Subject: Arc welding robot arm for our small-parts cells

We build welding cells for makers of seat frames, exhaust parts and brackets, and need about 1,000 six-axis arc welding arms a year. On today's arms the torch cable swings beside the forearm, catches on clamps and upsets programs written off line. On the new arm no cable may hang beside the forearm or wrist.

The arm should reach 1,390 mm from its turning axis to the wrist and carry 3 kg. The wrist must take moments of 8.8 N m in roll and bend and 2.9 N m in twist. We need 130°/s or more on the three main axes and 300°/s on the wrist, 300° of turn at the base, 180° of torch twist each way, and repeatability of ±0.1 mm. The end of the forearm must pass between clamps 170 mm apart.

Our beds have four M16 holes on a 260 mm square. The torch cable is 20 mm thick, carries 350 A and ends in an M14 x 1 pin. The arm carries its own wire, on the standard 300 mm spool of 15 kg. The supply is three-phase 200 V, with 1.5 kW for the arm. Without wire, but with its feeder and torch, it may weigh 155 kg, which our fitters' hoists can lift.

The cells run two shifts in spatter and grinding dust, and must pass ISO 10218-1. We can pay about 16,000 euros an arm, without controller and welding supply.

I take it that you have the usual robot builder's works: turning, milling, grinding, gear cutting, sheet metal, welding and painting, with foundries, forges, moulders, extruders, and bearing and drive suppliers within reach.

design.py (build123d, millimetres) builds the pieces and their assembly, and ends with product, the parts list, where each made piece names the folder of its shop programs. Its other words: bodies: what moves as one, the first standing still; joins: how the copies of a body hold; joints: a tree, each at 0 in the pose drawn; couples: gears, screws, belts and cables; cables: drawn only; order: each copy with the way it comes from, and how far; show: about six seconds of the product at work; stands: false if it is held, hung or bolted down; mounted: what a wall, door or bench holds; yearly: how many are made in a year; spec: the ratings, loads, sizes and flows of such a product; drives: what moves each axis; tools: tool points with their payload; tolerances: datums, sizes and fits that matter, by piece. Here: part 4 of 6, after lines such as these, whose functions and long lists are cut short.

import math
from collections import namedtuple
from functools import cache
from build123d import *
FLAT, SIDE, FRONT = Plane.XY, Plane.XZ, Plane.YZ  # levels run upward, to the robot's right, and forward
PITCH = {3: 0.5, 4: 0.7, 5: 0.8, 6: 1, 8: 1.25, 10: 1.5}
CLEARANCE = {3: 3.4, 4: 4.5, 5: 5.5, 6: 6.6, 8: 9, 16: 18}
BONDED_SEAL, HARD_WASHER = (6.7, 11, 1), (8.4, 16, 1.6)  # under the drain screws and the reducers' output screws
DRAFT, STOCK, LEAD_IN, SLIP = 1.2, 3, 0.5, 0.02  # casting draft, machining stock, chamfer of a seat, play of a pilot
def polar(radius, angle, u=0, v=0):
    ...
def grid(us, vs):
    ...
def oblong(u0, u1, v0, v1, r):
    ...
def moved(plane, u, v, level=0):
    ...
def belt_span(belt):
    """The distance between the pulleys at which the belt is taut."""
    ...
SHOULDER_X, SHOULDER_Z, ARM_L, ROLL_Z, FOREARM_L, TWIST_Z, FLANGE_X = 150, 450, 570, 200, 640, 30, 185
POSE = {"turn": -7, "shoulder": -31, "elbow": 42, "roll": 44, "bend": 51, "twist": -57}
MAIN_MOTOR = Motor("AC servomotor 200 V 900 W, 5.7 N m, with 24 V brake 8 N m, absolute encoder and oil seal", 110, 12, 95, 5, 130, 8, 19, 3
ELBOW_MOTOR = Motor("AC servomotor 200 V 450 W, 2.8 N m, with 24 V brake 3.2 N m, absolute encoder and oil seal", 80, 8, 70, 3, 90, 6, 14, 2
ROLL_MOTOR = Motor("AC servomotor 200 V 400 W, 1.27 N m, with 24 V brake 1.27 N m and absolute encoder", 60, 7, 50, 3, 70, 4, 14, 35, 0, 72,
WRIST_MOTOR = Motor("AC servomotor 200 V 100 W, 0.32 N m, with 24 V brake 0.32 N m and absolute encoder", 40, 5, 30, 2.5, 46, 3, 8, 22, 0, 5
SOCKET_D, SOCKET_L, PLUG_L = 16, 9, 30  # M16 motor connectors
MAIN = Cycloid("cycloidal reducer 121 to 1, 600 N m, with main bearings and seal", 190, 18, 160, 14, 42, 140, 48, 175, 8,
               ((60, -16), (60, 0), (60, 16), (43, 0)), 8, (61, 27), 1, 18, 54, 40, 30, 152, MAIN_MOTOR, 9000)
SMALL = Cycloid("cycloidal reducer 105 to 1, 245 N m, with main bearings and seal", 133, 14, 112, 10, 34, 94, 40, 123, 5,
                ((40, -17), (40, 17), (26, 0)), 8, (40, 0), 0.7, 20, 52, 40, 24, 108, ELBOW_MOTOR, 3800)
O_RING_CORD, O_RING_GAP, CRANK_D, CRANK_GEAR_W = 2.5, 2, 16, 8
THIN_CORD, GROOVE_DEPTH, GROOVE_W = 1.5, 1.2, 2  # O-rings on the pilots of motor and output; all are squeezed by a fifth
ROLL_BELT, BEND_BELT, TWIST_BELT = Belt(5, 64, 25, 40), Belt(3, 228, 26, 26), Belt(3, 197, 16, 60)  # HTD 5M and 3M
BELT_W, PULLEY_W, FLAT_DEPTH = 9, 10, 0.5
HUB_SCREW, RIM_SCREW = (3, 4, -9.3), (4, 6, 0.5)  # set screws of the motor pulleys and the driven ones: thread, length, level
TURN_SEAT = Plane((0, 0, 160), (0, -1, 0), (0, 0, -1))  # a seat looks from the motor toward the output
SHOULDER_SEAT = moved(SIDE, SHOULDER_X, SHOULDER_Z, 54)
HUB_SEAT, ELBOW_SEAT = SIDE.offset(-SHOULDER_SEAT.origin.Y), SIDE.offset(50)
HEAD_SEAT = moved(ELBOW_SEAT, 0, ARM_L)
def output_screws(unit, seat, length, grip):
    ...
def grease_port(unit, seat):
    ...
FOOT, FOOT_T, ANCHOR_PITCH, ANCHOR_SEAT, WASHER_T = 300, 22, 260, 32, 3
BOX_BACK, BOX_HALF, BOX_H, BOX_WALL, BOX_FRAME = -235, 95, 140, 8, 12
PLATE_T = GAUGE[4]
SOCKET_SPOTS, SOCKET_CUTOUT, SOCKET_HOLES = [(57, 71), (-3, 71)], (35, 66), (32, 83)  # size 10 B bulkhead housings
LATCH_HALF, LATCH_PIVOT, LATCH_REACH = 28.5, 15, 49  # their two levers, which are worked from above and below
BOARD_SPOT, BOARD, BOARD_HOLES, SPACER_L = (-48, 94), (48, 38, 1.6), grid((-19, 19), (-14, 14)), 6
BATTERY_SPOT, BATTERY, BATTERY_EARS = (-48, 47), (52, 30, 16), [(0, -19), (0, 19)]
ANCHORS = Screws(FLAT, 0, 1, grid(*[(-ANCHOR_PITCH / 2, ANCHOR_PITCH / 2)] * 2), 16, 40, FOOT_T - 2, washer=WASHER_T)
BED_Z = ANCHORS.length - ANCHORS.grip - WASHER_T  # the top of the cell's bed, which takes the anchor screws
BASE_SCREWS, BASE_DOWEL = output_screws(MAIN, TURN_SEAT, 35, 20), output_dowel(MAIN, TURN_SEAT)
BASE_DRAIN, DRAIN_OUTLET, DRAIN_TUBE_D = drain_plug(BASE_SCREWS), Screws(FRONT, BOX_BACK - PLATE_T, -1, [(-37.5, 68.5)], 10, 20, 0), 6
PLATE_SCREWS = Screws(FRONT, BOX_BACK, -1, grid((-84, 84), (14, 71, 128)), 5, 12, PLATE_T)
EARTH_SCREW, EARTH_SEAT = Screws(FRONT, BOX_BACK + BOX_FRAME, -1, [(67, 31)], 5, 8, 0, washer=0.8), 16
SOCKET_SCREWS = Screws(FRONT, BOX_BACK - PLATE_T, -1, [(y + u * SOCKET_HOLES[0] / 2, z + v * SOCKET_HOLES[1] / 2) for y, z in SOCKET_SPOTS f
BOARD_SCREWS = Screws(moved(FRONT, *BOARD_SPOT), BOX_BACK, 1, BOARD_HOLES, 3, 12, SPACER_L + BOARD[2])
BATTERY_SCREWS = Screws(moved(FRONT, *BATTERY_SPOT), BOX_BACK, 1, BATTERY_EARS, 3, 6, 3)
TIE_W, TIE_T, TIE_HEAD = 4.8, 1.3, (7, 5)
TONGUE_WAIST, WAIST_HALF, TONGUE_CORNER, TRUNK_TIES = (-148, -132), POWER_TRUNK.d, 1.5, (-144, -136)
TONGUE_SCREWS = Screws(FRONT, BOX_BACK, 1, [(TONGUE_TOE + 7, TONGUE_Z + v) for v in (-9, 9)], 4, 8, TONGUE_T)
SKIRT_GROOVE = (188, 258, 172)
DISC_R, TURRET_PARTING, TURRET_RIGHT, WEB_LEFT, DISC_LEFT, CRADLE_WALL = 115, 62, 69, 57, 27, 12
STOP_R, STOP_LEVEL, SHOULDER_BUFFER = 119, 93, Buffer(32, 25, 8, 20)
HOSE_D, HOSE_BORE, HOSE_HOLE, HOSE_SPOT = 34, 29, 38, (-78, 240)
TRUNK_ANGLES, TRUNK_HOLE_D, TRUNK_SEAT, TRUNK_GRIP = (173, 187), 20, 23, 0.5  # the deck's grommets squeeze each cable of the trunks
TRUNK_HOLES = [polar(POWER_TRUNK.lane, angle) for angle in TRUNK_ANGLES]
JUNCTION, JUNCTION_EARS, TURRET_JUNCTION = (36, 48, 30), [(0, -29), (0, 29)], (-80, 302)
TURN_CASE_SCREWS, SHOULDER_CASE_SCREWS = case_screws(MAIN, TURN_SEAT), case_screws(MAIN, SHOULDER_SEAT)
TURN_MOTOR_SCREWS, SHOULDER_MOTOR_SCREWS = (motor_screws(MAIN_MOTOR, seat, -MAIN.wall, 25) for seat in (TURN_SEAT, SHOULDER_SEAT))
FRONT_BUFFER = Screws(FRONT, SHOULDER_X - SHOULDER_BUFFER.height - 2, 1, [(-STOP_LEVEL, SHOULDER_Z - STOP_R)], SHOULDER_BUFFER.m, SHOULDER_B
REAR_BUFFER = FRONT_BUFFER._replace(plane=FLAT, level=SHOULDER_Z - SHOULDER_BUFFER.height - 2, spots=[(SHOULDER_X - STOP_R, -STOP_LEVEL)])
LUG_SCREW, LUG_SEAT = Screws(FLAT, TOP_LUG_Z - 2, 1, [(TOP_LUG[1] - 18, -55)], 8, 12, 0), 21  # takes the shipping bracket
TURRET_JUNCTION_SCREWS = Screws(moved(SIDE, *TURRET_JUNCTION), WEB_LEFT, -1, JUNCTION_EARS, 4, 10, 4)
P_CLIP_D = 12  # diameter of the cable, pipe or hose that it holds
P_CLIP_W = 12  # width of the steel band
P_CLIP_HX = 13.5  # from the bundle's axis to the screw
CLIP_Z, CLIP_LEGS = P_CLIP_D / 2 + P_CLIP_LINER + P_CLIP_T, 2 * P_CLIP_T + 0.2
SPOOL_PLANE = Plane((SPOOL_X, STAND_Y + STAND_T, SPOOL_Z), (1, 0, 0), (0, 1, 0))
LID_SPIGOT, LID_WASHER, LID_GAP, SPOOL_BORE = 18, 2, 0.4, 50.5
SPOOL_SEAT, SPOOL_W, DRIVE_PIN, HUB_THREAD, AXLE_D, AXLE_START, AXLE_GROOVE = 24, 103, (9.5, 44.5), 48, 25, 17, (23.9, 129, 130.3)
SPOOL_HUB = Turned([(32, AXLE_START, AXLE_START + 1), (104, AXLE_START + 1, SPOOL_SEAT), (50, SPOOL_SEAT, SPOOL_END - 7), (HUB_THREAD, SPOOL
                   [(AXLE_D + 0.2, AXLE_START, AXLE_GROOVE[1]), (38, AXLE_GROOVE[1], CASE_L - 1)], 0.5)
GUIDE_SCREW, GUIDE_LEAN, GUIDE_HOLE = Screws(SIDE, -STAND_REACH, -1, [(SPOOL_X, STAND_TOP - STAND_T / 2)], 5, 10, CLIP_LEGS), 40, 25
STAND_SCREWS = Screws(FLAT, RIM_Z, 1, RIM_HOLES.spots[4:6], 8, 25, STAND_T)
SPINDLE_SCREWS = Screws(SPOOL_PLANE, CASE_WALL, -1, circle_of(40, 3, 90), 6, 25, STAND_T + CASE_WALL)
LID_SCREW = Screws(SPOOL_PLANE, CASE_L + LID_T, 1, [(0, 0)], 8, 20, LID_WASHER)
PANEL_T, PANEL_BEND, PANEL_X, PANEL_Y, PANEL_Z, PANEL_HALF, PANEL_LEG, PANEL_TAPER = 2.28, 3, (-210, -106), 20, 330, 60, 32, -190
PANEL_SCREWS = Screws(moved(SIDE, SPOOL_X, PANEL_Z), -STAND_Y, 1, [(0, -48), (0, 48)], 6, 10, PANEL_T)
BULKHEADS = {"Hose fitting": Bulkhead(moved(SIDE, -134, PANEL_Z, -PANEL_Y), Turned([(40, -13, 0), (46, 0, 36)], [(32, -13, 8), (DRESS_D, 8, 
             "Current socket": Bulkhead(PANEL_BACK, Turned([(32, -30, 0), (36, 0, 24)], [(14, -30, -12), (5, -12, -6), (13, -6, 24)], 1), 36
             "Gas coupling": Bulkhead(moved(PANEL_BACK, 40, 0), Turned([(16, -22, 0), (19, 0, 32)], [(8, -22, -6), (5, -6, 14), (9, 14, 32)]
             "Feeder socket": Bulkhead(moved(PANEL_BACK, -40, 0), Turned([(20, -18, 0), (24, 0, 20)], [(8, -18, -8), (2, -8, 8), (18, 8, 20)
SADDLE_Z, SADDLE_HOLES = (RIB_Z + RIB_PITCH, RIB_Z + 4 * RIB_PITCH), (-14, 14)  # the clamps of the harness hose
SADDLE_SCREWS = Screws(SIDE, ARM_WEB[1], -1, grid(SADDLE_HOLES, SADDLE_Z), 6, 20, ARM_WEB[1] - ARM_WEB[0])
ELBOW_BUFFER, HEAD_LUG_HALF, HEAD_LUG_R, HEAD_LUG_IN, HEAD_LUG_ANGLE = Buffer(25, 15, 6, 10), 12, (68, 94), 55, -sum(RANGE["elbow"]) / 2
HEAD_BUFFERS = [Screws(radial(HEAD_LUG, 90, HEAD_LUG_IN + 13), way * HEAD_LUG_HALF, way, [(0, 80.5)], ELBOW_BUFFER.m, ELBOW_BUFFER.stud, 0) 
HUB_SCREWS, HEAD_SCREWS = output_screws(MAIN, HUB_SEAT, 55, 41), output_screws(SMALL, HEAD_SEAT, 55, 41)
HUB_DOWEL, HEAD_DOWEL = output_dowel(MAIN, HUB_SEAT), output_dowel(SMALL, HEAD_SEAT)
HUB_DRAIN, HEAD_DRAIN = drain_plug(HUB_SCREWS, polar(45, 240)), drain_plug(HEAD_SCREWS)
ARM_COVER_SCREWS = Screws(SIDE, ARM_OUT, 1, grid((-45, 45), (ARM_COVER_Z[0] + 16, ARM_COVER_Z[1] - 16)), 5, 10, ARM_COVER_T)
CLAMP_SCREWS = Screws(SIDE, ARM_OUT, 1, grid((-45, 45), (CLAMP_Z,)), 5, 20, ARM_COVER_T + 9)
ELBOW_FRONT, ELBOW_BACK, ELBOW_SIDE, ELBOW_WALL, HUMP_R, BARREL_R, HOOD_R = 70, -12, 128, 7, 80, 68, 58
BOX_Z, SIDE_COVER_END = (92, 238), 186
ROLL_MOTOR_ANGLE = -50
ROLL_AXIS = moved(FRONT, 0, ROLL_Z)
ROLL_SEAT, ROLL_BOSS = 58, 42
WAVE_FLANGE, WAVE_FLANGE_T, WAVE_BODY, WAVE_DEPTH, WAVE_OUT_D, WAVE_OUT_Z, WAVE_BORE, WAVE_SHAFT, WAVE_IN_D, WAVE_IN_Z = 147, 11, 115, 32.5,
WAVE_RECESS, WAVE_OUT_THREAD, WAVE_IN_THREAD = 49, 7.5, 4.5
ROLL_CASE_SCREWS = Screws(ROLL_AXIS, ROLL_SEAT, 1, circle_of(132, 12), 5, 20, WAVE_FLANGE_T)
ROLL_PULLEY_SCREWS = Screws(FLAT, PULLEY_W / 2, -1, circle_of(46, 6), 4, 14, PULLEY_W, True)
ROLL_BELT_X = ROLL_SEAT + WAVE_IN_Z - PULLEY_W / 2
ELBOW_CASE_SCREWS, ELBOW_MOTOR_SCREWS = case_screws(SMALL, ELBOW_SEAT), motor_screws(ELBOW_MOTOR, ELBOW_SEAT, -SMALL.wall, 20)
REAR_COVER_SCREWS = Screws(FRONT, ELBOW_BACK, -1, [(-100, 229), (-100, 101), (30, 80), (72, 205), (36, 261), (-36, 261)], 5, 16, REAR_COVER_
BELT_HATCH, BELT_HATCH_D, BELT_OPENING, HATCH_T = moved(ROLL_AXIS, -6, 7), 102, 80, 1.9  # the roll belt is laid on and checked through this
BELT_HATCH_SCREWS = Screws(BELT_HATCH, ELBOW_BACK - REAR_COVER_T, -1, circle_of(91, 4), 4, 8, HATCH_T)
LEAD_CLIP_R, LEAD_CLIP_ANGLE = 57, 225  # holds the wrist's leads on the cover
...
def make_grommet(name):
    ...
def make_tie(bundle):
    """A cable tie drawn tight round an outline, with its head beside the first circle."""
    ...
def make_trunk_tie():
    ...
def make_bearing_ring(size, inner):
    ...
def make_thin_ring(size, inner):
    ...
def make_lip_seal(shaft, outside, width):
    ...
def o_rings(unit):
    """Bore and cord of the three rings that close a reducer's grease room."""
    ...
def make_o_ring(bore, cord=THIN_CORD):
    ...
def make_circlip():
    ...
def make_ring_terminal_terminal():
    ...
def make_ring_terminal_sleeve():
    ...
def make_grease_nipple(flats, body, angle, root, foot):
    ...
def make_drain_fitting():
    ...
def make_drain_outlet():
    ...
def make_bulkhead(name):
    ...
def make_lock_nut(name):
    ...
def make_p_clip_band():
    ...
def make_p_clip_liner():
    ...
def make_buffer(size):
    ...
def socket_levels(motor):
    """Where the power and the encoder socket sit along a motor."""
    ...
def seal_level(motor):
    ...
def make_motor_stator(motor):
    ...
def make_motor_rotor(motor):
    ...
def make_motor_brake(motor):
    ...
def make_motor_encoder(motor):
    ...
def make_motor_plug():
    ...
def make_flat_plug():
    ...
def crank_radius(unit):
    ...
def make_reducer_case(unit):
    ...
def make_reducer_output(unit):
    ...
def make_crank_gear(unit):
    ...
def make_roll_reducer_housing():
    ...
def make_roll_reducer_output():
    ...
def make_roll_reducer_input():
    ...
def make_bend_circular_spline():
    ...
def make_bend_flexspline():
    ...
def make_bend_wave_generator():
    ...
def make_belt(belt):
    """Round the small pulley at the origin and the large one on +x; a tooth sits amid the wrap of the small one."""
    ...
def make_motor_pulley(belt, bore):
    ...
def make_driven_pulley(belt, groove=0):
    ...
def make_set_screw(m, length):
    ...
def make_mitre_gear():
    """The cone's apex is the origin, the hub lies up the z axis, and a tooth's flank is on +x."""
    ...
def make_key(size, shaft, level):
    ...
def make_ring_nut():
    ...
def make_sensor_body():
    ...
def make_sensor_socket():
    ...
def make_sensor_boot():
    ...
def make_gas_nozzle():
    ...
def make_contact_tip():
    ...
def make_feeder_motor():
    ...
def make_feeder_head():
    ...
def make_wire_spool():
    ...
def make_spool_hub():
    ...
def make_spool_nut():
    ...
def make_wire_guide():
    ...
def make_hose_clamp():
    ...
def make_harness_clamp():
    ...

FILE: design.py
def make_base_socket():
    (w, h), (u, v) = SOCKET_CUTOUT, SOCKET_HOLES
    with BuildPart() as socket:
        prism(oblong(-21.5, 21.5, -46.5, 46.5, 4), FLAT, -SOCKET_SCREWS.grip, 0)
        prism(oblong(-21, 21, -36, 36, 4), FLAT, -28, -1)
        prism(oblong(-17, 17, -32, 32, 2), FLAT, -28, -18, Mode.SUBTRACT)
        prism(oblong(0.5 - w / 2, w / 2 - 0.5, 0.5 - h / 2, h / 2 - 0.5, 2), FLAT, 0, 14)
        for way in (1, -1):
            rods(7, FRONT, -LATCH_HALF, LATCH_HALF, [(way * LATCH_PIVOT, -18)])
            for side in (1, -1):
                prism([(way * LATCH_PIVOT, -18, 5), (way * LATCH_REACH, -18, 3.5)], FRONT, side * (LATCH_HALF - 4), side * (LATCH_HALF - 2))
            rods(6, FRONT, 3 - LATCH_HALF, LATCH_HALF - 3, [(way * LATCH_REACH, -18)])
        holes(2.5, FLAT, -18, -12, grid((-9, 0, 9), range(-24, 25, 8)))
        holes(CLEARANCE[SOCKET_SCREWS.m], FLAT, -SOCKET_SCREWS.grip, 0, grid((-u / 2, u / 2), (-v / 2, v / 2)))
    return socket.part


def make_eared_block(size, screws):
    """The battery pack and the harness's connector blocks."""
    with BuildPart() as block:
        prism(oblong(-size[0] / 2, size[0] / 2, -size[1] / 2, size[1] / 2, 3), FLAT, 0, size[2])
        prism([(*spot, 5) for spot in screws.spots], FLAT, 0, screws.grip)
        holes(CLEARANCE[screws.m], FLAT, 0, screws.grip, screws.spots)
    return block.part


# ======== Places

BASE = Pos(Z=BED_Z) * Rot(Z=-90)
TURRET = BASE * Rot(Z=POSE["turn"])
ARM = TURRET * Pos(SHOULDER_X, 0, SHOULDER_Z) * Rot(Y=POSE["shoulder"])
ELBOW = ARM * Pos(Z=ARM_L) * Rot(Y=POSE["elbow"])
FOREARM = ELBOW * Pos(Z=ROLL_Z) * Rot(X=POSE["roll"])
WRIST = FOREARM * Pos(FOREARM_L) * Rot(Y=POSE["bend"])
TOOL = WRIST * Pos(FLANGE_X, 0, TWIST_Z) * Rot(X=POSE["twist"])
FRAME = {"base": BASE, "turret": TURRET, "lower arm": ARM, "elbow": ELBOW, "forearm": FOREARM, "wrist": WRIST, "tool": TOOL}


def on(frame, plane, level=0, spot=(0, 0), way=1):
    return frame * moved(plane, *spot, level).location * Rot(X=90 - 90 * way)


def heads(screws, frame):
    return [on(frame, screws.plane, screws.level + screws.way * (screws.grip + screws.washer), spot, screws.way) for spot in screws.spots]


def meshing(toward, teeth, other, turned_by=0):
    """The angle of a gear of other teeth that lies in the direction toward from a gear of teeth."""
    return toward + (toward - turned_by) * teeth / other + 180 + 180 / other


# For each main axis: its reducer, the body of case and motor, the body of the output, and the places of both
MAIN_AXES = {"turn": (MAIN, "turret", "base", on(TURRET, TURN_SEAT), on(BASE, TURN_SEAT)),
             "shoulder": (MAIN, "turret", "lower arm", on(TURRET, SHOULDER_SEAT), on(ARM, HUB_SEAT)),
             "elbow": (SMALL, "elbow", "lower arm", on(ELBOW, ELBOW_SEAT), on(ARM, HEAD_SEAT))}


def cases(unit, level=0):
    return [case * Pos(Z=level) for kind, _, _, case, _ in MAIN_AXES.values() if kind is unit]


def outputs(unit, level=0):
    return [output * Pos(Z=level) for kind, _, _, _, output in MAIN_AXES.values() if kind is unit]


def set_screws(pulley, shaft, screw):
    """One bears on the shaft's flat, the other a quarter turn from it."""
    _, length, level = screw
    return [on(pulley, plane, shaft / 2 - depth + length, (0, level)) for plane, depth in ((FRONT, FLAT_DEPTH), (SIDE, 0))]


def cranks(unit):
    return [output * Pos(*polar(crank_radius(unit), a)) * Rot(Z=meshing(a, unit.sun, unit.planet)) for output in outputs(unit) for a in (0, 120, 240)]


BEND_SLOPE, TWIST_SLOPE = (math.degrees(math.asin(-WRIST_MOTOR_Z / belt_span(belt))) for belt in (BEND_BELT, TWIST_BELT))
ROLL_MOTOR_AT, BEND_MOTOR_AT, TWIST_MOTOR_AT = on(ELBOW, ROLL_MOTOR_PLANE), on(FOREARM, BEND_MOTOR_PLANE), on(FOREARM, TWIST_MOTOR_PLANE)
WRIST_MOTORS = [BEND_MOTOR_AT * Rot(Z=-90), TWIST_MOTOR_AT * Rot(Z=90)]
ROTORS = [ROLL_MOTOR_AT * Rot(Z=180), BEND_MOTOR_AT * Rot(Z=180 + BEND_SLOPE), TWIST_MOTOR_AT * Rot(Z=180 - TWIST_SLOPE)]
MOTOR_PULLEYS = [rotor * Pos(Z=z) for rotor, z in zip(ROTORS, (ROLL_BELT_X - ROLL_MOTOR_PLANE.origin.X, BELT_LEVEL - MOTOR_SEAT, BELT_LEVEL - MOTOR_SEAT))]
ROLL_INPUT = on(ELBOW, ROLL_AXIS, ROLL_SEAT) * Rot(Z=180 + ROLL_MOTOR_ANGLE)
ROLL_PULLEY = ROLL_INPUT * Pos(Z=ROLL_BELT_X - ROLL_SEAT)
BEND_INPUT, PIVOT = on(FOREARM, BEND_AXIS) * Rot(Z=BEND_SLOPE), on(WRIST, SIDE, way=-1)
TRANSFER_TURN = math.remainder(meshing(math.degrees(math.atan2(-TWIST_Z, TRANSFER_Y)), GEAR_TEETH, PINION_TEETH, POSE["twist"]), 360 / PINION_TEETH)
TRANSFER = on(WRIST, TRANSFER_AXIS) * Rot(Z=180 + TRANSFER_TURN)
TWIST_INPUT = PIVOT * Rot(Z=-TRANSFER_TURN)
MITRES = [TRANSFER, TWIST_INPUT * Pos(Z=TRANSFER_Y)]
MITRE_SET_SCREWS = [on(at, FRONT, -MITRE_BORE / 2 - MITRE_SCREW[1], (0, MITRE_SCREW[2]), -1) for at in MITRES]
SPINDLE_NOSE, NOSE, TORCH_END = on(TOOL, FRONT, -FLANGE_X), on(WRIST, TWIST_AXIS), on(TOOL, neck_end())
PLUGS = [on(at, FRONT, -motor.side / 2 - 2, (0, level), -1)
         for motor, at in [*[(unit.motor, at) for unit in (MAIN, SMALL) for at in cases(unit, -unit.wall)], (ROLL_MOTOR, ROLL_MOTOR_AT)] for level in socket_levels(motor)]
FLAT_PLUGS = [on(at, FRONT, -WRIST_MOTOR.side / 2, (0, level), -1) for at in WRIST_MOTORS for level in socket_levels(WRIST_MOTOR)]
HUB_SET_SCREWS = [at for pulley, motor in zip(MOTOR_PULLEYS, (ROLL_MOTOR, WRIST_MOTOR, WRIST_MOTOR)) for at in set_screws(pulley, motor.shaft, HUB_SCREW)]
RIM_SET_SCREWS = [at for shaft in (BEND_INPUT, TWIST_INPUT) for at in set_screws(shaft * Pos(Z=BELT_LEVEL), PULLEY_FLAT[0], RIM_SCREW)]
EARTH_TERMINAL = on(BASE, FRONT, EARTH_SCREW.level, EARTH_SCREW.spots[0], -1) * Rot(Z=180)
DECK_SEATS = [on(Pos(), FLAT, SKIRT_GROOVE[2], spot) * Rot(Z=angle) for spot, angle in zip(TRUNK_HOLES, TRUNK_ANGLES)]
BOOTS = {"Web": on(Pos(), SIDE, WEB_LEFT, HOSE_SPOT) * Rot(Z=ANGLED["Web"]),
         "Side cover": on(Pos(), FLAT, BOX_Z[0] + 1 + GROMMETS["Side cover"][2], SIDE_HOSE_SPOT, -1) * Rot(Z=ANGLED["Side cover"])}
CLIPS = [heads(screws._replace(grip=0), frame)[0] * Rot(Z=angle) * Pos(-P_CLIP_HX)
         for screws, frame, angle in ((GUIDE_SCREW, TURRET, 180 - GUIDE_LEAN), (LEAD_CLIP_SCREW, ELBOW, LEAD_CLIP_ANGLE + 90))]
GUIDE, LEAD_LOOP = (on(clip, SIDE, 0, (0, CLIP_Z), -1) for clip in CLIPS)
GREASE_INLETS, GREASE_OUTLETS = zip(heads(CAP_PORTS, FOREARM), [heads(port, WRIST)[0] for port in DRUM_PORTS], heads(NOSE_PORTS, WRIST))
ELBOW_BUFFERS = [heads(stud, ARM)[0] for stud in HEAD_BUFFERS]
BEARINGS_686 = [BEND_INPUT * Pos(Z=BEND_SHAFT.outside[0][1]), TRANSFER * Pos(Z=NOSE_JOINT)]
BEARINGS_688 = [BEND_INPUT * Pos(Z=BEND_BEARING), *[TWIST_INPUT * Pos(Z=level) for level in PULLEY_BEARINGS]]
FRAME.update({"roll input": ROLL_PULLEY, **{f"{axis} rotor": output * Pos(Z=-unit.wall) for axis, (unit, _, _, _, output) in MAIN_AXES.items()}})

# Cap screws are grade 12.9. Those on pinions, pulleys and spindle, the set screws and the ring nut go in with thread lock;
# those of the three main motors with thread sealant, since their holes reach the grease. The reducers' output faces get flange sealant round the screws,
# which are tightened to 22 kN on their hard washers
# The wrist's grease rooms are closed likewise: anaerobic flange sealant goes on the flexspline's face, on the nose housing's joint and round the pivot screws,
# and thread sealant on the bend output screws, the pivot screws, the grease nipples and the outlet screws
SCREWS = {
    "Base screw": (BASE_SCREWS, "base"), "Connector plate screw": (PLATE_SCREWS, "base"), "Trunk bracket screw, thread lock": (TONGUE_SCREWS, "base"),
    "Socket screw": (SOCKET_SCREWS, "base"), "Board screw": (BOARD_SCREWS, "base"), "Battery screw": (BATTERY_SCREWS, "base"), "Earth screw": (EARTH_SCREW, "base"),
    "Turn case screw": (TURN_CASE_SCREWS, "turret"), "Shoulder case screw": (SHOULDER_CASE_SCREWS, "turret"),
    "Turn motor screw": (TURN_MOTOR_SCREWS, "turret"), "Shoulder motor screw": (SHOULDER_MOTOR_SCREWS, "turret"),
    "Lug screw": (LUG_SCREW, "turret"), "Turret connector screw": (TURRET_JUNCTION_SCREWS, "turret"),
    "Stand screw, thread lock": (STAND_SCREWS, "turret"), "Spindle screw": (SPINDLE_SCREWS, "turret"), "Lid screw": (LID_SCREW, "turret"),
    "Panel screw": (PANEL_SCREWS, "turret"), "Guide screw": (GUIDE_SCREW, "turret"),
    "Turn pinion screw": (pinion_screw(MAIN), "turn rotor"), "Shoulder pinion screw": (pinion_screw(MAIN), "shoulder rotor"), "Elbow pinion screw": (pinion_screw(SMALL), "elbow rotor"),
    "Hub screw": (HUB_SCREWS, "lower arm"), "Hub drain screw": (HUB_DRAIN, "lower arm"),
    "Arm head screw": (HEAD_SCREWS, "lower arm"), "Head drain screw": (HEAD_DRAIN, "lower arm"),
    "Arm cover screw": (ARM_COVER_SCREWS, "lower arm"), "Hose clamp screw": (CLAMP_SCREWS, "lower arm"), "Harness clamp screw": (SADDLE_SCREWS, "lower arm"),
    "Elbow case screw": (ELBOW_CASE_SCREWS, "elbow"), "Elbow motor screw": (ELBOW_MOTOR_SCREWS, "elbow"), "Roll case screw": (ROLL_CASE_SCREWS, "elbow"),
    "Roll motor screw": (ROLL_MOTOR_SCREWS, "elbow"), "Roll plate screw, thread lock": (ROLL_PLATE_SCREWS, "elbow"), "Rear cover screw": (REAR_COVER_SCREWS, "elbow"),
    "Side cover screw": (SIDE_COVER_SCREWS, "elbow"), "Elbow connector screw": (ELBOW_JUNCTION_SCREWS, "elbow"),
    "Belt hatch screw": (BELT_HATCH_SCREWS, "elbow"), "Clip screw": (LEAD_CLIP_SCREW, "elbow"),
    "Bracket screw": (SHELF_SCREWS, "elbow"), "Feeder screw": (FEEDER_SCREWS, "elbow"), "Feeder head screw": (FEEDER_HEAD_SCREWS, "elbow"),
    "Roll pulley screw": (ROLL_PULLEY_SCREWS, "roll input"),
    "Roll output screw": (ROLL_OUTPUT_SCREWS, "forearm"), "Sleeve screw": (SLEEVE_SCREWS, "forearm"), "Tube screw": (TUBE_SCREWS, "forearm"), "Fork screw": (FORK_SCREWS, "forearm"),
    "Bend motor screw": (BEND_MOTOR_SCREWS, "forearm"), "Twist motor screw": (TWIST_MOTOR_SCREWS, "forearm"),
    "Bend plate screw, thread lock": (BEND_PLATE_SCREWS, "forearm"), "Twist plate screw, thread lock": (TWIST_PLATE_SCREWS, "forearm"),
    "Right cover screw": (RIGHT_COVER_SCREWS, "forearm"), "Left cover screw": (LEFT_COVER_SCREWS, "forearm"), "Plug hatch screw": (PLUG_HATCH_SCREWS, "forearm"),
    "Bend case screw": (BEND_CASE_SCREWS, "forearm"), "Pivot screw": (PIVOT_SCREWS, "wrist"),
    "Bend output screw": (BEND_OUTPUT_SCREWS, "wrist"), "Nose screw": (NOSE_SCREWS, "wrist"), "Clamp ring screw": (CLAMP_RING_SCREWS, "wrist"),
    "Mount screw": (MOUNT_SCREWS, "tool"),
}
WASHERS = {"Output washer": ("Base screw", "Hub screw", "Arm head screw"), "Bonded seal M6": ("Hub drain screw", "Head drain screw")}


def washers(screws, body):
    return heads(screws._replace(washer=0), FRAME[body])


def screwed(name):
    screws, body = SCREWS[name]
    return [at * make_screw(screws.m, screws.length, screws.sunk) for at in heads(screws, FRAME[body])]


def copies(places, piece):
    return [at * piece for at in places]


def pinned(dowel, frame):
    return on(frame, dowel.plane, dowel.level - dowel.length / 2, dowel.spot) * make_ring(0, dowel.d, dowel.length)


if __name__ == "__main__":
    assembly = Compound(children=[
        BASE * make_base(),  # Base-1
        BASE * make_turn_stop_pad(),  # Turn stop pad-1
        washers(BASE_DRAIN, "base")[0] * make_drain_fitting(),  # Drain fitting-1
        heads(DRAIN_OUTLET, BASE)[0] * make_drain_outlet(),  # Drain outlet-1
        EARTH_TERMINAL * make_ring_terminal_terminal(),  # Earth terminal-1
        EARTH_TERMINAL * make_ring_terminal_sleeve(),  # Earth terminal sleeve-1
        *copies(washers(ANCHORS, "base"), make_ring(17, 30, WASHER_T)),  # Anchor washer
        *copies(heads(ANCHORS, BASE), make_screw(ANCHORS.m, ANCHORS.length)),  # Anchor screw
        BASE * make_connector_plate(),  # Connector plate-1
        BASE * make_trunk_bracket(),  # Trunk bracket-1
        *copies([on(BASE, FRONT, x) for x in TRUNK_TIES], make_trunk_tie()),  # Trunk tie
        *copies([on(BASE, FRONT, BOX_BACK - PLATE_T, spot) for spot in SOCKET_SPOTS], make_base_socket()),  # Base socket
        *copies([on(BASE, BOARD_SCREWS.plane, BOX_BACK, spot) for spot in BOARD_HOLES], make_ring(3.2, 6, SPACER_L)),  # Board spacer
        on(BASE, BOARD_SCREWS.plane, BOX_BACK + SPACER_L) * make_battery_board(),  # Battery board-1
        on(BASE, BATTERY_SCREWS.plane, BOX_BACK) * make_eared_block(BATTERY, BATTERY_SCREWS),  # Battery pack-1
        TURRET * make_turret(),  # Turret-1
        *copies(cases(MAIN), make_reducer_case(MAIN)),  # Main reducer case
        *copies(outputs(MAIN), make_reducer_output(MAIN)),  # Main reducer output
        *copies(cranks(MAIN), make_crank_gear(MAIN)),  # Main crank gear
        *copies(cases(MAIN, -MAIN.back - O_RING_GAP / 2), make_o_ring(*o_rings(MAIN)["O-ring"])),  # Main O-ring
        *copies(cases(MAIN, GROOVE_DEPTH / 2 - MAIN.wall), make_o_ring(*o_rings(MAIN)["motor O-ring"])),  # Main motor O-ring
        *copies(outputs(MAIN, MAIN.out_z - 1 - GROOVE_W / 2), make_o_ring(*o_rings(MAIN)["output O-ring"])),  # Main output O-ring
        *[pinned(dowel, frame) for dowel, frame in ((BASE_DOWEL, BASE), (HUB_DOWEL, ARM), (HEAD_DOWEL, ARM))],  # Output dowel
        *copies([at for name in WASHERS["Output washer"] for at in washers(*SCREWS[name])], make_ring(*HARD_WASHER, 0.1)),  # Output washer
        *copies([at for name in WASHERS["Bonded seal M6"] for at in washers(*SCREWS[name])], make_ring(*BONDED_SEAL, 0.1)),  # Bonded seal M6
        *copies(cases(MAIN, -MAIN.wall), make_motor_stator(MAIN_MOTOR)),  # Main motor stator
        *copies(outputs(MAIN, -MAIN.wall), make_motor_rotor(MAIN_MOTOR)),  # Main motor rotor
        *copies(cases(MAIN, -MAIN.wall), make_motor_brake(MAIN_MOTOR)),  # Main motor brake
        *copies(cases(MAIN, -MAIN.wall), make_motor_encoder(MAIN_MOTOR)),  # Main motor encoder
        *copies(cases(MAIN, seal_level(MAIN_MOTOR) - MAIN.wall), make_lip_seal(MAIN_MOTOR.shaft - SLIP, *MAIN_MOTOR.seal)),  # Main motor seal
        *copies(outputs(MAIN, -MAIN.wall), make_main_pinion()),  # Main pinion
        *copies(PLUGS, make_motor_plug()),  # Motor plug
        *copies([heads(grease_port(unit, FLAT), case)[0] * Rot(Z=180) for unit, _, _, case, _ in MAIN_AXES.values()], make_grease_nipple(*ANGLED_NIPPLE)),  # Grease nipple
        *copies(GREASE_INLETS, make_grease_nipple(*STRAIGHT_NIPPLE)),  # Wrist grease nipple
        *copies(GREASE_OUTLETS, make_set_screw(CAP_PORTS.m, CAP_PORTS.length)),  # Grease outlet screw
        *copies(heads(FRONT_BUFFER, TURRET) + heads(REAR_BUFFER, TURRET), make_buffer(SHOULDER_BUFFER)),  # Shoulder stop buffer
        *copies(ELBOW_BUFFERS, make_buffer(ELBOW_BUFFER)),  # Elbow stop buffer
        *copies([on(TURRET, TURRET_JUNCTION_SCREWS.plane, WEB_LEFT, way=-1), on(ELBOW, ELBOW_JUNCTION_SCREWS.plane, ELBOW_BACK)], make_eared_block(JUNCTION, ELBOW_JUNCTION_SCREWS)),  # Harness connector
        TURRET * make_spool_stand(),  # Spool stand-1
        TURRET * make_welding_panel(),  # Welding panel-1
        on(TURRET, BULKHEADS["Hose fitting"].plane) * make_bulkhead("Hose fitting"),  # Hose fitting-1
        on(TURRET, BULKHEADS["Hose fitting"].plane) * make_lock_nut("Hose fitting"),  # Hose fitting nut-1
        on(TURRET, BULKHEADS["Current socket"].plane) * make_bulkhead("Current socket"),  # Current socket-1
        on(TURRET, BULKHEADS["Current socket"].plane) * make_lock_nut("Current socket"),  # Current socket nut-1
        on(TURRET, BULKHEADS["Gas coupling"].plane) * make_bulkhead("Gas coupling"),  # Gas coupling-1
        on(TURRET, BULKHEADS["Gas coupling"].plane) * make_lock_nut("Gas coupling"),  # Gas coupling nut-1
        on(TURRET, BULKHEADS["Feeder socket"].plane) * make_bulkhead("Feeder socket"),  # Feeder socket-1
        on(TURRET, BULKHEADS["Feeder socket"].plane) * make_lock_nut("Feeder socket"),  # Feeder socket nut-1
        on(TURRET, SPOOL_PLANE) * make_spool_case(),  # Spool case-1
        on(TURRET, SPOOL_PLANE) * make_spool_spindle(),  # Spool spindle-1
        on(TURRET, SPOOL_PLANE) * make_spool_hub(),  # Spool hub-1
        on(TURRET, SPOOL_PLANE, AXLE_GROOVE[1]) * make_circlip(),  # Spool circlip-1
        on(TURRET, SPOOL_PLANE, 0, (0, (SPOOL_BORE - SPOOL_HUB.outside[2][0]) / 2)) * make_wire_spool(),  # Wire spool-1
        on(TURRET, SPOOL_PLANE) * make_spool_nut(),  # Spool nut-1
        on(TURRET, SPOOL_PLANE) * make_spool_lid(),  # Spool lid-1
        on(TURRET, SPOOL_PLANE, LID_SCREW.level) * make_ring(8.4, 30, LID_WASHER),  # Lid washer-1
        *copies(CLIPS, make_p_clip_band()),  # P-clip band
        *copies(CLIPS, make_p_clip_liner()),  # P-clip liner
        GUIDE * make_wire_guide(),  # Wire guide-1
        TURRET * DECK_SEATS[0] * make_grommet("Deck"),  # Deck grommet-1
        TURRET * DECK_SEATS[1] * make_grommet("Signal deck"),  # Signal deck grommet-1
        TURRET * BOOTS["Web"] * make_grommet("Web"),  # Web grommet-1
        ELBOW * BOOTS["Side cover"] * make_grommet("Side cover"),  # Side cover grommet-1
        *copies([on(frame * BOOTS[name], boot_cuff(name), BOOT_CUFF / 2) for name, frame in zip(ANGLED, (TURRET, ELBOW))], make_tie([(0, 0, HOSE_HOLE / 2 + 1)])),  # Hose tie
        on(ELBOW, ROLL_AXIS, BELT_HATCH_SCREWS.level - HATCH_T) * make_grommet("Torch cable"),  # Torch cable grommet-1
        on(ELBOW, LEAD_HOLE) * make_grommet("Lead"),  # Lead grommet-1
        on(FOREARM, FRONT, THROAT_X, THROAT_SPOT, -1) * make_grommet("Throat"),  # Throat grommet-1
        ARM * make_lower_arm(),  # Lower arm-1
        *copies([ARM * Pos(Z=z) for z in SADDLE_Z], make_harness_clamp()),  # Harness clamp
        ARM * make_arm_cover(),  # Arm cover-1
        ARM * make_hose_clamp(),  # Hose clamp-1
        ELBOW * make_elbow_housing(),  # Elbow housing-1
        *copies(cases(SMALL), make_reducer_case(SMALL)),  # Elbow reducer case
        *copies(outputs(SMALL), make_reducer_output(SMALL)),  # Elbow reducer output
        *copies(cranks(SMALL), make_crank_gear(SMALL)),  # Elbow crank gear
        *copies(cases(SMALL, -SMALL.back - O_RING_GAP / 2), make_o_ring(*o_rings(SMALL)["O-ring"])),  # Elbow O-ring
        *copies(cases(SMALL, GROOVE_DEPTH / 2 - SMALL.wall), make_o_ring(*o_rings(SMALL)["motor O-ring"])),  # Elbow motor O-ring
        *copies(outputs(SMALL, SMALL.out_z - 1 - GROOVE_W / 2), make_o_ring(*o_rings(SMALL)["output O-ring"])),  # Elbow output O-ring
        *copies(cases(SMALL, -SMALL.wall), make_motor_stator(ELBOW_MOTOR)),  # Elbow motor stator
        *copies(outputs(SMALL, -SMALL.wall), make_motor_rotor(ELBOW_MOTOR)),  # Elbow motor rotor
        *copies(cases(SMALL, -SMALL.wall), make_motor_brake(ELBOW_MOTOR)),  # Elbow motor brake
        *copies(cases(SMALL, -SMALL.wall), make_motor_encoder(ELBOW_MOTOR)),  # Elbow motor encoder
        *copies(cases(SMALL, seal_level(ELBOW_MOTOR) - SMALL.wall), make_lip_seal(ELBOW_MOTOR.shaft - SLIP, *ELBOW_MOTOR.seal)),  # Elbow motor seal
        *copies(outputs(SMALL, -SMALL.wall), make_elbow_pinion()),  # Elbow pinion
        ELBOW * make_elbow_side_cover(),  # Elbow side cover-1
        ELBOW * make_elbow_rear_cover(),  # Elbow rear cover-1
        ELBOW * make_belt_hatch(),  # Belt hatch-1
        ELBOW * make_feeder_bracket(),  # Feeder bracket-1
        ELBOW * make_feeder_motor(),  # Wire feeder body-1
        ELBOW * make_feeder_head(),  # Wire feeder head-1
        ROLL_MOTOR_AT * make_roll_motor_plate(),  # Roll motor plate-1
        ROLL_MOTOR_AT * make_motor_stator(ROLL_MOTOR),  # Roll motor stator-1
        ROTORS[0] * make_motor_rotor(ROLL_MOTOR),  # Roll motor rotor-1
        ROLL_MOTOR_AT * make_motor_brake(ROLL_MOTOR),  # Roll motor brake-1
        ROLL_MOTOR_AT * make_motor_encoder(ROLL_MOTOR),  # Roll motor encoder-1
        MOTOR_PULLEYS[0] * make_motor_pulley(ROLL_BELT, ROLL_MOTOR.shaft),  # Roll motor pulley-1
        MOTOR_PULLEYS[0] * Rot(Z=180) * make_belt(ROLL_BELT),  # Roll belt-1
        ROLL_PULLEY * make_driven_pulley(ROLL_BELT),  # Roll pulley-1
        on(ELBOW, ROLL_AXIS, ROLL_SEAT) * make_roll_reducer_housing(),  # Roll reducer housing-1
        ROLL_INPUT * make_roll_reducer_input(),  # Roll reducer input shaft-1
        on(FOREARM, FRONT, ROLL_SEAT) * make_roll_reducer_output(),  # Roll reducer output-1
        FOREARM * make_roll_flange(),  # Roll flange-1
        FOREARM * make_cable_sleeve(),  # Cable sleeve-1
        FOREARM * make_forearm_tube(),  # Forearm tube-1
        FOREARM * make_fork(),  # Fork-1
        FOREARM * make_plug_hatch(),  # Plug hatch-1
        pinned(FORK_DOWEL, FOREARM),  # Fork dowel-1
        FOREARM * make_right_prong_cover(),  # Right prong cover-1
        FOREARM * make_left_prong_cover(),  # Left prong cover-1
        *copies([BEND_MOTOR_AT, TWIST_MOTOR_AT], make_wrist_motor_plate()),  # Wrist motor plate
        *copies(WRIST_MOTORS, make_motor_stator(WRIST_MOTOR)),  # Wrist motor stator
        *copies(ROTORS[1:], make_motor_rotor(WRIST_MOTOR)),  # Wrist motor rotor
        *copies(WRIST_MOTORS, make_motor_brake(WRIST_MOTOR)),  # Wrist motor brake
        *copies(WRIST_MOTORS, make_motor_encoder(WRIST_MOTOR)),  # Wrist motor encoder
        *copies(FLAT_PLUGS, make_flat_plug()),  # Wrist motor plug
        MOTOR_PULLEYS[1] * make_motor_pulley(BEND_BELT, WRIST_MOTOR.shaft),  # Bend motor pulley-1
        MOTOR_PULLEYS[2] * make_motor_pulley(TWIST_BELT, WRIST_MOTOR.shaft),  # Twist motor pulley-1
        MOTOR_PULLEYS[1] * Rot(Z=180) * make_belt(BEND_BELT),  # Bend belt-1
        MOTOR_PULLEYS[2] * Rot(Z=180) * make_belt(TWIST_BELT),  # Twist belt-1
        BEND_INPUT * Pos(Z=BELT_LEVEL) * make_driven_pulley(BEND_BELT),  # Bend pulley-1
        TWIST_INPUT * Pos(Z=BELT_LEVEL) * make_driven_pulley(TWIST_BELT, TRANSFER_TURN - TWIST_SLOPE - POSE["bend"]),  # Twist pulley-1
        *copies(HUB_SET_SCREWS, make_set_screw(*HUB_SCREW[:2])),  # Pulley set screw
        *copies(RIM_SET_SCREWS, make_set_screw(*RIM_SCREW[:2])),  # Driven pulley set screw
        on(FOREARM, BEND_AXIS) * make_bend_circular_spline(),  # Bend circular spline-1
        on(WRIST, SIDE) * make_bend_flexspline(),  # Bend flexspline-1
        BEND_INPUT * make_bend_wave_generator(),  # Bend wave generator-1
        BEND_INPUT * make_bend_shaft(),  # Bend shaft-1
        on(FOREARM, BEND_AXIS) * make_bend_cap(),  # Bend cap-1
        on(FOREARM, BEND_AXIS, BEND_BACK + GROOVE_DEPTH / 2) * make_o_ring(CAP_O_RING),  # Cap O-ring-1
        PIVOT * make_pivot_sleeve(),  # Pivot sleeve-1
        PIVOT * Pos(Z=PIVOT_GROOVE[1] + GROOVE_W / 2) * make_o_ring(PIVOT_FLANGE - 2 * THIN_CORD),  # Pivot O-ring-1
        *copies([on(FOREARM, BEND_AXIS, BEND_CAP_FACE, way=-1), on(PIVOT, FLAT, PULLEY_BEARINGS[1] - 0.5, way=-1)], make_lip_seal(*SHAFT_SEAL)),  # Shaft seal

        TWIST_INPUT * make_pulley_shaft(),  # Pulley shaft-1
        *copies(MITRES, make_mitre_gear()),  # Mitre gear
        *copies(MITRES, make_key(MITRE_KEY, MITRE_BORE, MITRE_KEY_Z)),  # Mitre key
        *copies(MITRE_SET_SCREWS, make_set_screw(*MITRE_SCREW[:2])),  # Mitre set screw
        TRANSFER * Pos(Z=MITRE_BACK) * make_bearing_ring("698", True),  # Bearing 698 inner ring-1
        TRANSFER * Pos(Z=MITRE_BACK) * make_bearing_ring("698", False),  # Bearing 698 outer ring-1
        *copies(BEARINGS_686, make_bearing_ring("686", True)),  # Bearing 686 inner ring
        *copies(BEARINGS_686, make_bearing_ring("686", False)),  # Bearing 686 outer ring
        *copies(BEARINGS_688, make_bearing_ring("688", True)),  # Bearing 688 inner ring
        *copies(BEARINGS_688, make_bearing_ring("688", False)),  # Bearing 688 outer ring
        PIVOT * Pos(Z=PIVOT_SLEEVE.outside[2][1]) * make_thin_ring("pivot", True),  # Pivot bearing inner ring-1
        PIVOT * Pos(Z=PIVOT_SLEEVE.outside[2][1]) * make_thin_ring("pivot", False),  # Pivot bearing outer ring-1
        PIVOT * Pos(Z=CIRCLIP_GROOVE[1]) * make_circlip(),  # Pivot circlip-1
        WRIST * make_wrist_body(),  # Wrist body-1
        on(WRIST, TRANSFER_AXIS, MITRE_BACK - MITRE_SHIM[2]) * make_ring(*MITRE_SHIM, 0.1),  # Mitre shim-1
        on(WRIST, TRANSFER_AXIS, LOBE_BORE.steps[0][1] - END_SHIM[2]) * make_ring(*END_SHIM, 0.1),  # End shim-1
        TRANSFER * make_transfer_shaft(),  # Transfer shaft-1
        WRIST * make_nose_housing(),  # Nose housing-1
        pinned(NOSE_DOWEL, WRIST),  # Nose dowel-1
        NOSE * Pos(Z=NOSE_BORE.steps[1][1]) * make_lip_seal(TOOL_FLANGE.outside[0][0], NOSE_BORE.steps[1][0], 4),  # Lip seal-1
        NOSE * Pos(Z=HOUSING_BORE.steps[0][1]) * make_thin_ring("twist", True),  # Twist bearing inner ring-1
        NOSE * Pos(Z=HOUSING_BORE.steps[0][1]) * make_thin_ring("twist", False),  # Twist bearing outer ring-1
        NOSE * make_clamp_ring(),  # Clamp ring-1
        SPINDLE_NOSE * make_tool_flange(),  # Tool flange-1
        SPINDLE_NOSE * make_twist_gear(),  # Twist gear-1
        SPINDLE_NOSE * make_key(KEY, TWIST_GEAR.inside[0][0], KEY_X),  # Gear key-1
        SPINDLE_NOSE * make_ring_nut(),  # Ring nut-1
        pinned(MOUNT_DOWEL, TOOL),  # Mount dowel-1
        TOOL * make_torch_mount(),  # Torch mount-1
        on(TOOL, FLAT, -SENSOR_THREAD / 2 - SENSOR_LOCK.length, SENSOR_LOCK.spots[0], -1) * make_set_screw(SENSOR_LOCK.m, SENSOR_LOCK.length),  # Sensor set screw-1
        TOOL * make_sensor_body(),  # Collision sensor-1
        TOOL * make_sensor_boot(),  # Collision sensor boot-1
        on(TOOL, FRONT) * make_turned(SENSOR_BUSH),  # Collision sensor insulator-1
        TOOL * make_sensor_socket(),  # Collision sensor socket-1
        on(TOOL, FRONT) * make_turned(POWER_PIN),  # Power pin-1
        on(TOOL, FRONT, CABLE_END) * make_ring(POWER_PIN.outside[0][0], SENSOR_BUSH.inside[0][0], SOCKET_X - CABLE_END),  # Power pin sleeve-1
        on(TOOL, FRONT, NECK_GROOVE[1] + GROOVE_W / 2) * make_o_ring(NECK_PILOT - 2 * THIN_CORD),  # Neck O-ring-1
        TOOL * make_neck_holder(),  # Neck holder-1
        TOOL * make_torch_neck(),  # Torch neck-1
        TOOL * neck_layer(*NECK_SLEEVE),  # Neck sleeve-1
        TOOL * make_neck_jacket(),  # Neck jacket-1
        TOOL * make_neck_cone(),  # Neck cone-1
        TOOL * make_union_nut(),  # Union nut-1
        TORCH_END * make_nozzle_seat(),  # Nozzle seat-1
        TORCH_END * make_gas_diffuser(),  # Gas diffuser-1
        TORCH_END * make_contact_tip(),  # Contact tip-1
        TORCH_END * make_gas_nozzle(),  # Gas nozzle-1
        *screwed("Base screw"),  # Base screw
        *screwed("Connector plate screw"),  # Connector plate screw
        *screwed("Trunk bracket screw, thread lock"),  # Trunk bracket screw, thread lock
        *screwed("Socket screw"),  # Socket screw
        *screwed("Board screw"),  # Board screw
        *screwed("Battery screw"),  # Battery screw
        *screwed("Earth screw"),  # Earth screw
        *screwed("Turn case screw"),  # Turn case screw
        *screwed("Shoulder case screw"),  # Shoulder case screw
        *screwed("Turn motor screw"),  # Turn motor screw
        *screwed("Shoulder motor screw"),  # Shoulder motor screw
        *screwed("Lug screw"),  # Lug screw
        *screwed("Turret connector screw"),  # Turret connector screw
        *screwed("Stand screw, thread lock"),  # Stand screw, thread lock
        *screwed("Spindle screw"),  # Spindle screw
        *screwed("Lid screw"),  # Lid screw
        *screwed("Panel screw"),  # Panel screw
        *screwed("Guide screw"),  # Guide screw
        *screwed("Turn pinion screw"),  # Turn pinion screw
        *screwed("Shoulder pinion screw"),  # Shoulder pinion screw
        *screwed("Elbow pinion screw"),  # Elbow pinion screw
        *screwed("Hub screw"),  # Hub screw
        *screwed("Hub drain screw"),  # Hub drain screw
        *screwed("Arm head screw"),  # Arm head screw
        *screwed("Head drain screw"),  # Head drain screw
        *screwed("Arm cover screw"),  # Arm cover screw
        *screwed("Hose clamp screw"),  # Hose clamp screw
        *screwed("Harness clamp screw"),  # Harness clamp screw
        *screwed("Elbow case screw"),  # Elbow case screw
        *screwed("Elbow motor screw"),  # Elbow motor screw
        *screwed("Roll case screw"),  # Roll case screw
        *screwed("Roll motor screw"),  # Roll motor screw
        *screwed("Roll plate screw, thread lock"),  # Roll plate screw, thread lock
        *screwed("Rear cover screw"),  # Rear cover screw
        *screwed("Side cover screw"),  # Side cover screw
        *screwed("Elbow connector screw"),  # Elbow connector screw
        *screwed("Belt hatch screw"),  # Belt hatch screw
        *screwed("Clip screw"),  # Clip screw
        *screwed("Bracket screw"),  # Bracket screw
        *screwed("Feeder screw"),  # Feeder screw
        *screwed("Feeder head screw"),  # Feeder head screw
        *screwed("Roll pulley screw"),  # Roll pulley screw
        *screwed("Roll output screw"),  # Roll output screw
        *screwed("Sleeve screw"),  # Sleeve screw
        *screwed("Tube screw"),  # Tube screw
        *screwed("Fork screw"),  # Fork screw
        *screwed("Bend motor screw"),  # Bend motor screw
        *screwed("Twist motor screw"),  # Twist motor screw
        *screwed("Bend plate screw, thread lock"),  # Bend plate screw, thread lock
        *screwed("Twist plate screw, thread lock"),  # Twist plate screw, thread lock
        *screwed("Right cover screw"),  # Right cover screw
        *screwed("Left cover screw"),  # Left cover screw
        *screwed("Plug hatch screw"),  # Plug hatch screw
        *screwed("Bend case screw"),  # Bend case screw
        *screwed("Pivot screw"),  # Pivot screw
        *screwed("Bend output screw"),  # Bend output screw
        *screwed("Nose screw"),  # Nose screw
        *screwed("Clamp ring screw"),  # Clamp ring screw
        *screwed("Mount screw"),  # Mount screw
    ])


# ======== The product

def point(at, spot=(0, 0, 0)):
    return [round(v, 4) for v in (at * Pos(*spot)).position]


def heading(at, way=(0, 0, 1)):
    return [round(v, 7) for v in ((at * Pos(*way)).position - at.position).normalized()]


def each(name, count=None, first=1):
    return [f"{name}-{first + k}" for k in range(count or len(SCREWS[name][0].spots))]


def washers_under(name):
    return [f"{washer}-{k}" for washer, owners in WASHERS.items() for k, owner in enumerate([other for other in owners for _ in SCREWS[other][0].spots], 1) if owner == name]


def ones(*names):
    return [f"{name}-1" for name in names]


def thread(male, d, start, end, pitch=None):
    return {"male": male, "d": d, "pitch": pitch or PITCH[d], "from": list(start), "to": list(end)}


def threads(screws, start, end):
    return [thread(False, screws.m, (*spot, start), (*spot, end)) for spot in screws.spots]


def bought(name, material, finish, grams, *tapped_holes, **more):
    return {"bought": name, "material": material, "finish": finish, "grams": round(grams, 1), **({"threads": list(tapped_holes)} if tapped_holes else {}), **more}


def motor_pieces(title, motor):
    side = -motor.side / 2 - 2
    power, signal = ([] if motor is WRIST_MOTOR else [thread(True, SOCKET_D, (side, 0, z), (side - SOCKET_L, 0, z), 0.75)] for z in socket_levels(motor))
    centre = [thread(False, motor.key, (0, 0, motor.shaft_l), (0, 0, motor.shaft_l - 16))] if motor.key else []
    return {f"{title} motor stator": bought(motor.name, "steel", "black paint", 0.56 * motor.grams, *power),
            f"{title} motor rotor": bought(motor.name, "steel", "bright steel", 0.22 * motor.grams, *centre),
            f"{title} motor brake": bought(motor.name, "steel", "black paint", 0.18 * motor.grams),
            f"{title} motor encoder": bought(motor.name, "aluminium", "black paint", 0.04 * motor.grams, *signal),
            **({f"{title} motor seal": bought(motor.name, "rubber NBR", "black rubber", 0.001 * motor.grams)} if motor.seal else {})}


def reducer_pieces(title, unit, finish):
    return {f"{title} reducer case": bought(unit.name, "alloy steel", finish, 0.38 * unit.grams),
            f"{title} reducer output": bought(unit.name, "alloy steel", "grey steel", 0.53 * unit.grams, *threads(output_screws(unit, FLAT, 0, 0), unit.out_z, unit.out_z - 18)),
            f"{title} crank gear": bought(unit.name, "case-hardened steel", "bright steel", 0.03 * unit.grams),
            **{f"{title} {name}": {"bought": f"ORING {bore:g}x{cord}", "material": "rubber NBR"} for name, (bore, cord) in o_rings(unit).items()}}


def set_screw_threads(screw, inner, outer):
    m, _, level = screw
    return [thread(False, m, (*polar(inner, angle), level), (*polar(outer, angle), level)) for angle in (0, -90)]


def belt_pieces(title, belt, grams):
    rim = belt.large * belt.pitch / math.tau - 1.6
    return {f"{title} belt": bought(f"timing belt HTD {belt.pitch}M, {BELT_W} wide, endless, {belt.pitch * belt.teeth} long", "rubber", "black rubber", 13, flexible=True),
            f"{title} pulley": bought(f"timing pulley HTD {belt.pitch}M, {belt.large} teeth, {BELT_W} mm belt, finish bored", "aluminium 6061", "aluminium", grams,
                                      *set_screw_threads(RIM_SCREW, PULLEY_FLAT[0] / 2, rim) * (belt is not ROLL_BELT))}


def bulkhead_pieces(name, sold_as, material, finish, grams, nut_grams):
    (d, end, _), nut = BULKHEADS[name].body.outside[0], BULKHEADS[name].nut
    return {name: bought(f"{sold_as}, M{d} x 1.5", material, finish, grams, thread(True, d, (0, 0, 0), (0, 0, end), 1.5)),
            f"{name} nut": bought(f"lock nut M{d} x 1.5", material, finish, nut_grams, thread(False, d, (0, 0, -PANEL_T), (0, 0, -PANEL_T - nut), 1.5))}


def motor_pulley(belt, bore, grams):
    return bought(f"timing pulley HTD {belt.pitch}M, {belt.small} teeth, {BELT_W} mm belt, flanged, bore {bore}", "aluminium 6061", "aluminium", grams,
                  *set_screw_threads(HUB_SCREW, bore / 2, bore / 2 + 4.5))


BLUE, ALLOY, BAR, SHEET = "#1c5fc8 paint", "aluminium A356", "aluminium 6061-T6", "mild steel S235"
GEAR_STEEL, SHAFT_STEEL, INSULATOR = "case-hardening steel 16MnCr5", "alloy steel 42CrMo4", "phenolic laminate"
MADE = {
    "Base": ("cast iron", BLUE), "Connector plate": (SHEET, BLUE), "Battery board": ("FR4", "green"), "Turret": ("ductile iron", BLUE),
    "Main pinion": (GEAR_STEEL, "bright steel"), "Elbow pinion": (GEAR_STEEL, "bright steel"),
    "Spool stand": (SHEET, "dark grey paint"), "Spool case": ("ABS", "black plastic"), "Spool lid": ("ABS", "black plastic"), "Spool spindle": (BAR, "aluminium"),
    "Lower arm": (ALLOY, BLUE), "Arm cover": (SHEET, BLUE),
    "Elbow housing": (ALLOY, BLUE), "Elbow side cover": (ALLOY, BLUE), "Elbow rear cover": (BAR, BLUE), "Roll motor plate": (SHEET, "zinc steel"), "Feeder bracket": (SHEET, BLUE),
    "Roll flange": ("steel C45", BLUE), "Cable sleeve": ("acetal (POM)", "white plastic"), "Forearm tube": (ALLOY, BLUE), "Fork": (ALLOY, BLUE),
    "Right prong cover": (ALLOY, BLUE), "Left prong cover": (ALLOY, BLUE), "Wrist motor plate": (SHEET, "zinc steel"),
    "Bend cap": (BAR, "aluminium"), "Bend shaft": (SHAFT_STEEL, "bright steel"), "Pivot sleeve": (SHAFT_STEEL, "bright steel"), "Pulley shaft": (SHAFT_STEEL, "bright steel"),
    "Wrist body": (ALLOY, BLUE), "Transfer shaft": (GEAR_STEEL, "bright steel"), "Twist gear": (GEAR_STEEL, "bright steel"), "Nose housing": (BAR, BLUE),
    "Clamp ring": (BAR, BLUE), "Tool flange": (SHAFT_STEEL, "blackened steel"),
    "Torch mount": (INSULATOR, "black plastic"), "Neck holder": ("brass C360", "brass"), "Torch neck": ("copper", "copper"), "Gas diffuser": ("brass C360", "brass"),
    "Neck jacket": ("stainless steel 304", "stainless steel"), "Neck cone": (INSULATOR, "#b4b6bc paint"), "Union nut": (BAR, "black anodised aluminium"), "Nozzle seat": ("PTFE", "white plastic"),
    "Turn stop pad": ("rubber NBR", "black rubber"), "Welding panel": (SHEET, "dark grey paint"), "Belt hatch": (SHEET, BLUE), "Plug hatch": (SHEET, BLUE),
    "Trunk bracket": (SHEET, "zinc steel"),
}
ROLL_UNIT = "strain wave reducer, hollow unit 32, 50 to 1, 76 N m, bore 36, with crossed roller bearing and seals"
BEND_UNIT = "strain wave reducer, flat unit 17, 100 to 1, 16 N m, with crossed roller bearing and seal"
SENSOR = "torch collision sensor with normally closed switch on a two-pole jack and insulated, keyed neck socket, 350 A"
CABLE_PIN = "power pin M14 x 1 of the torch cable, 350 A, gas-tight, with insulating sleeve"
P_CLIP = f"P-clip {P_CLIP_D} mm, band {P_CLIP_W} wide, rubber-lined steel, M5"
SLIT_GROMMETS = {"Deck": "slit four-way strain-relief ", "Signal deck": "slit two-way strain-relief ", "Lead": "slit four-way "}
ROLL_RATIO, BEND_RATIO = 50, 100
PAINTED_OVER = ("Elbow case screw", "Roll case screw", "Tube screw", "Arm cover screw")
PIECES = {
    **{name: {"folder": name.lower().replace(" ", "_"), "material": material, "finish": finish} for name, (material, finish) in MADE.items()},
    **{name: {"bought": f"{'ISO10642' if screws.sunk else 'ISO4762'} M{screws.m}x{screws.length}", **({"finish": BLUE} if name in PAINTED_OVER else {})}
       for name, (screws, _) in SCREWS.items()},
    **motor_pieces("Main", MAIN_MOTOR), **motor_pieces("Elbow", ELBOW_MOTOR), **motor_pieces("Roll", ROLL_MOTOR), **motor_pieces("Wrist", WRIST_MOTOR),
    **reducer_pieces("Main", MAIN, "blackened steel"), **reducer_pieces("Elbow", SMALL, BLUE),
    **belt_pieces("Roll", ROLL_BELT, 52), **belt_pieces("Bend", BEND_BELT, 11), **belt_pieces("Twist", TWIST_BELT, 64),
    "Roll motor pulley": motor_pulley(ROLL_BELT, ROLL_MOTOR.shaft, 36), "Bend motor pulley": motor_pulley(BEND_BELT, WRIST_MOTOR.shaft, 16),
    "Twist motor pulley": motor_pulley(TWIST_BELT, WRIST_MOTOR.shaft, 7),
    "Pulley set screw": {"bought": "ISO4026 M{}x{}".format(*HUB_SCREW)}, "Driven pulley set screw": {"bought": "ISO4026 M{}x{}".format(*RIM_SCREW)},
    "Sensor set screw": {"bought": f"ISO4026 M{SENSOR_LOCK.m}x{SENSOR_LOCK.length}"}, "Mitre set screw": {"bought": "ISO4026 M{}x{}".format(*MITRE_SCREW)},
    "Grease outlet screw": {"bought": f"ISO4026 M{CAP_PORTS.m}x{CAP_PORTS.length}"},
    "Bonded seal M6": bought("bonded seal M6, {} x {} x {}, nitrile, 400 bar".format(*BONDED_SEAL), "zinc steel", "zinc steel", 0.5),
    "Output washer": bought("hardened washer M8, {} x {} x {}, 300 HV, ISO 7089".format(*HARD_WASHER), "hardened steel", "blackened steel", 1.8),
    "Output dowel": bought(f"hardened dowel pin {HUB_DOWEL.d} m6 x {HUB_DOWEL.length}, steel, ISO 8734", "hardened steel", "ground steel", 7.9),
    **{f"{name} O-ring": {"bought": f"ORING {bore:g}x{THIN_CORD}", "material": material}
       for name, bore, material in (("Cap", CAP_O_RING, "rubber NBR"), ("Pivot", PIVOT_FLANGE - 2 * THIN_CORD, "rubber NBR"), ("Neck", NECK_PILOT - 2 * THIN_CORD, "rubber FKM"))},
    **{f"{name} circlip": bought("shaft circlip DIN 471 25 x 1.2, groove 23.9 x 1.3", "spring steel", "blackened spring steel", 1.8, flexible=True) for name in ("Pivot", "Spool")},
    "Earth terminal": bought("crimp ring terminal M5, blue, 1.5-2.5 mm2", "copper, tinned", "tin", 0.76),
    "Earth terminal sleeve": bought("crimp ring terminal M5, blue, 1.5-2.5 mm2", "pvc", "blue plastic", 0.09),
    "Anchor screw": {"bought": f"ISO4762 M{ANCHORS.m}x{ANCHORS.length}"}, "Anchor washer": {"bought": f"ISO7089 M{ANCHORS.m}"},
    "Lid washer": bought(f"wide washer 8.4 x 30 x {LID_WASHER}", "steel", "zinc steel", 10),
    **{f"{name} grommet": {"bought": f"{'angled ' * (name in ANGLED)}{SLIT_GROMMETS.get(name, '')}cable grommet, bore {bore}, hole {hole}, wall {panel:g}", "material": "rubber NBR", "finish": "black rubber"}
       for name, (bore, hole, panel) in GROMMETS.items()},
    **{f"{name} tie": bought(f"cable tie {TIE_W} wide, 220 N", "PA66", "black plastic", 1.2, flexible=True) for name in ("Trunk", "Hose")},
    **{f"{name} dowel": {"bought": f"ISO2338 {dowel.d}x{dowel.length}"} for name, dowel in (("Fork", FORK_DOWEL), ("Nose", NOSE_DOWEL), ("Mount", MOUNT_DOWEL))},
    **{f"Bearing {size} {ring} ring": {"bought": f"BEARING {size}"} for size in ("686", "688", "698") for ring in ("inner", "outer")},
    **{f"Pivot bearing {ring} ring": bought("deep groove ball bearing 16005, 25 x 47 x 8, sealed, 8 kN", "bearing steel", "ground steel", 30) for ring in ("inner", "outer")},
    **{f"Twist bearing {ring} ring": bought("crossed roller bearing 50 x 66 x 8, sealed, 7.2 kN", "bearing steel", "ground steel", 40) for ring in ("inner", "outer")},
    "Roll reducer housing": bought(ROLL_UNIT, "alloy steel", BLUE, 3060),
    "Roll reducer output": bought(ROLL_UNIT, "bearing steel", "bright steel", 900, *threads(ROLL_OUTPUT_SCREWS, WAVE_OUT_Z, WAVE_OUT_Z - WAVE_OUT_THREAD)),
    "Roll reducer input shaft": bought(ROLL_UNIT, "alloy steel", "bright steel", 400, *threads(ROLL_PULLEY_SCREWS, WAVE_IN_Z, WAVE_IN_Z + WAVE_IN_THREAD)),
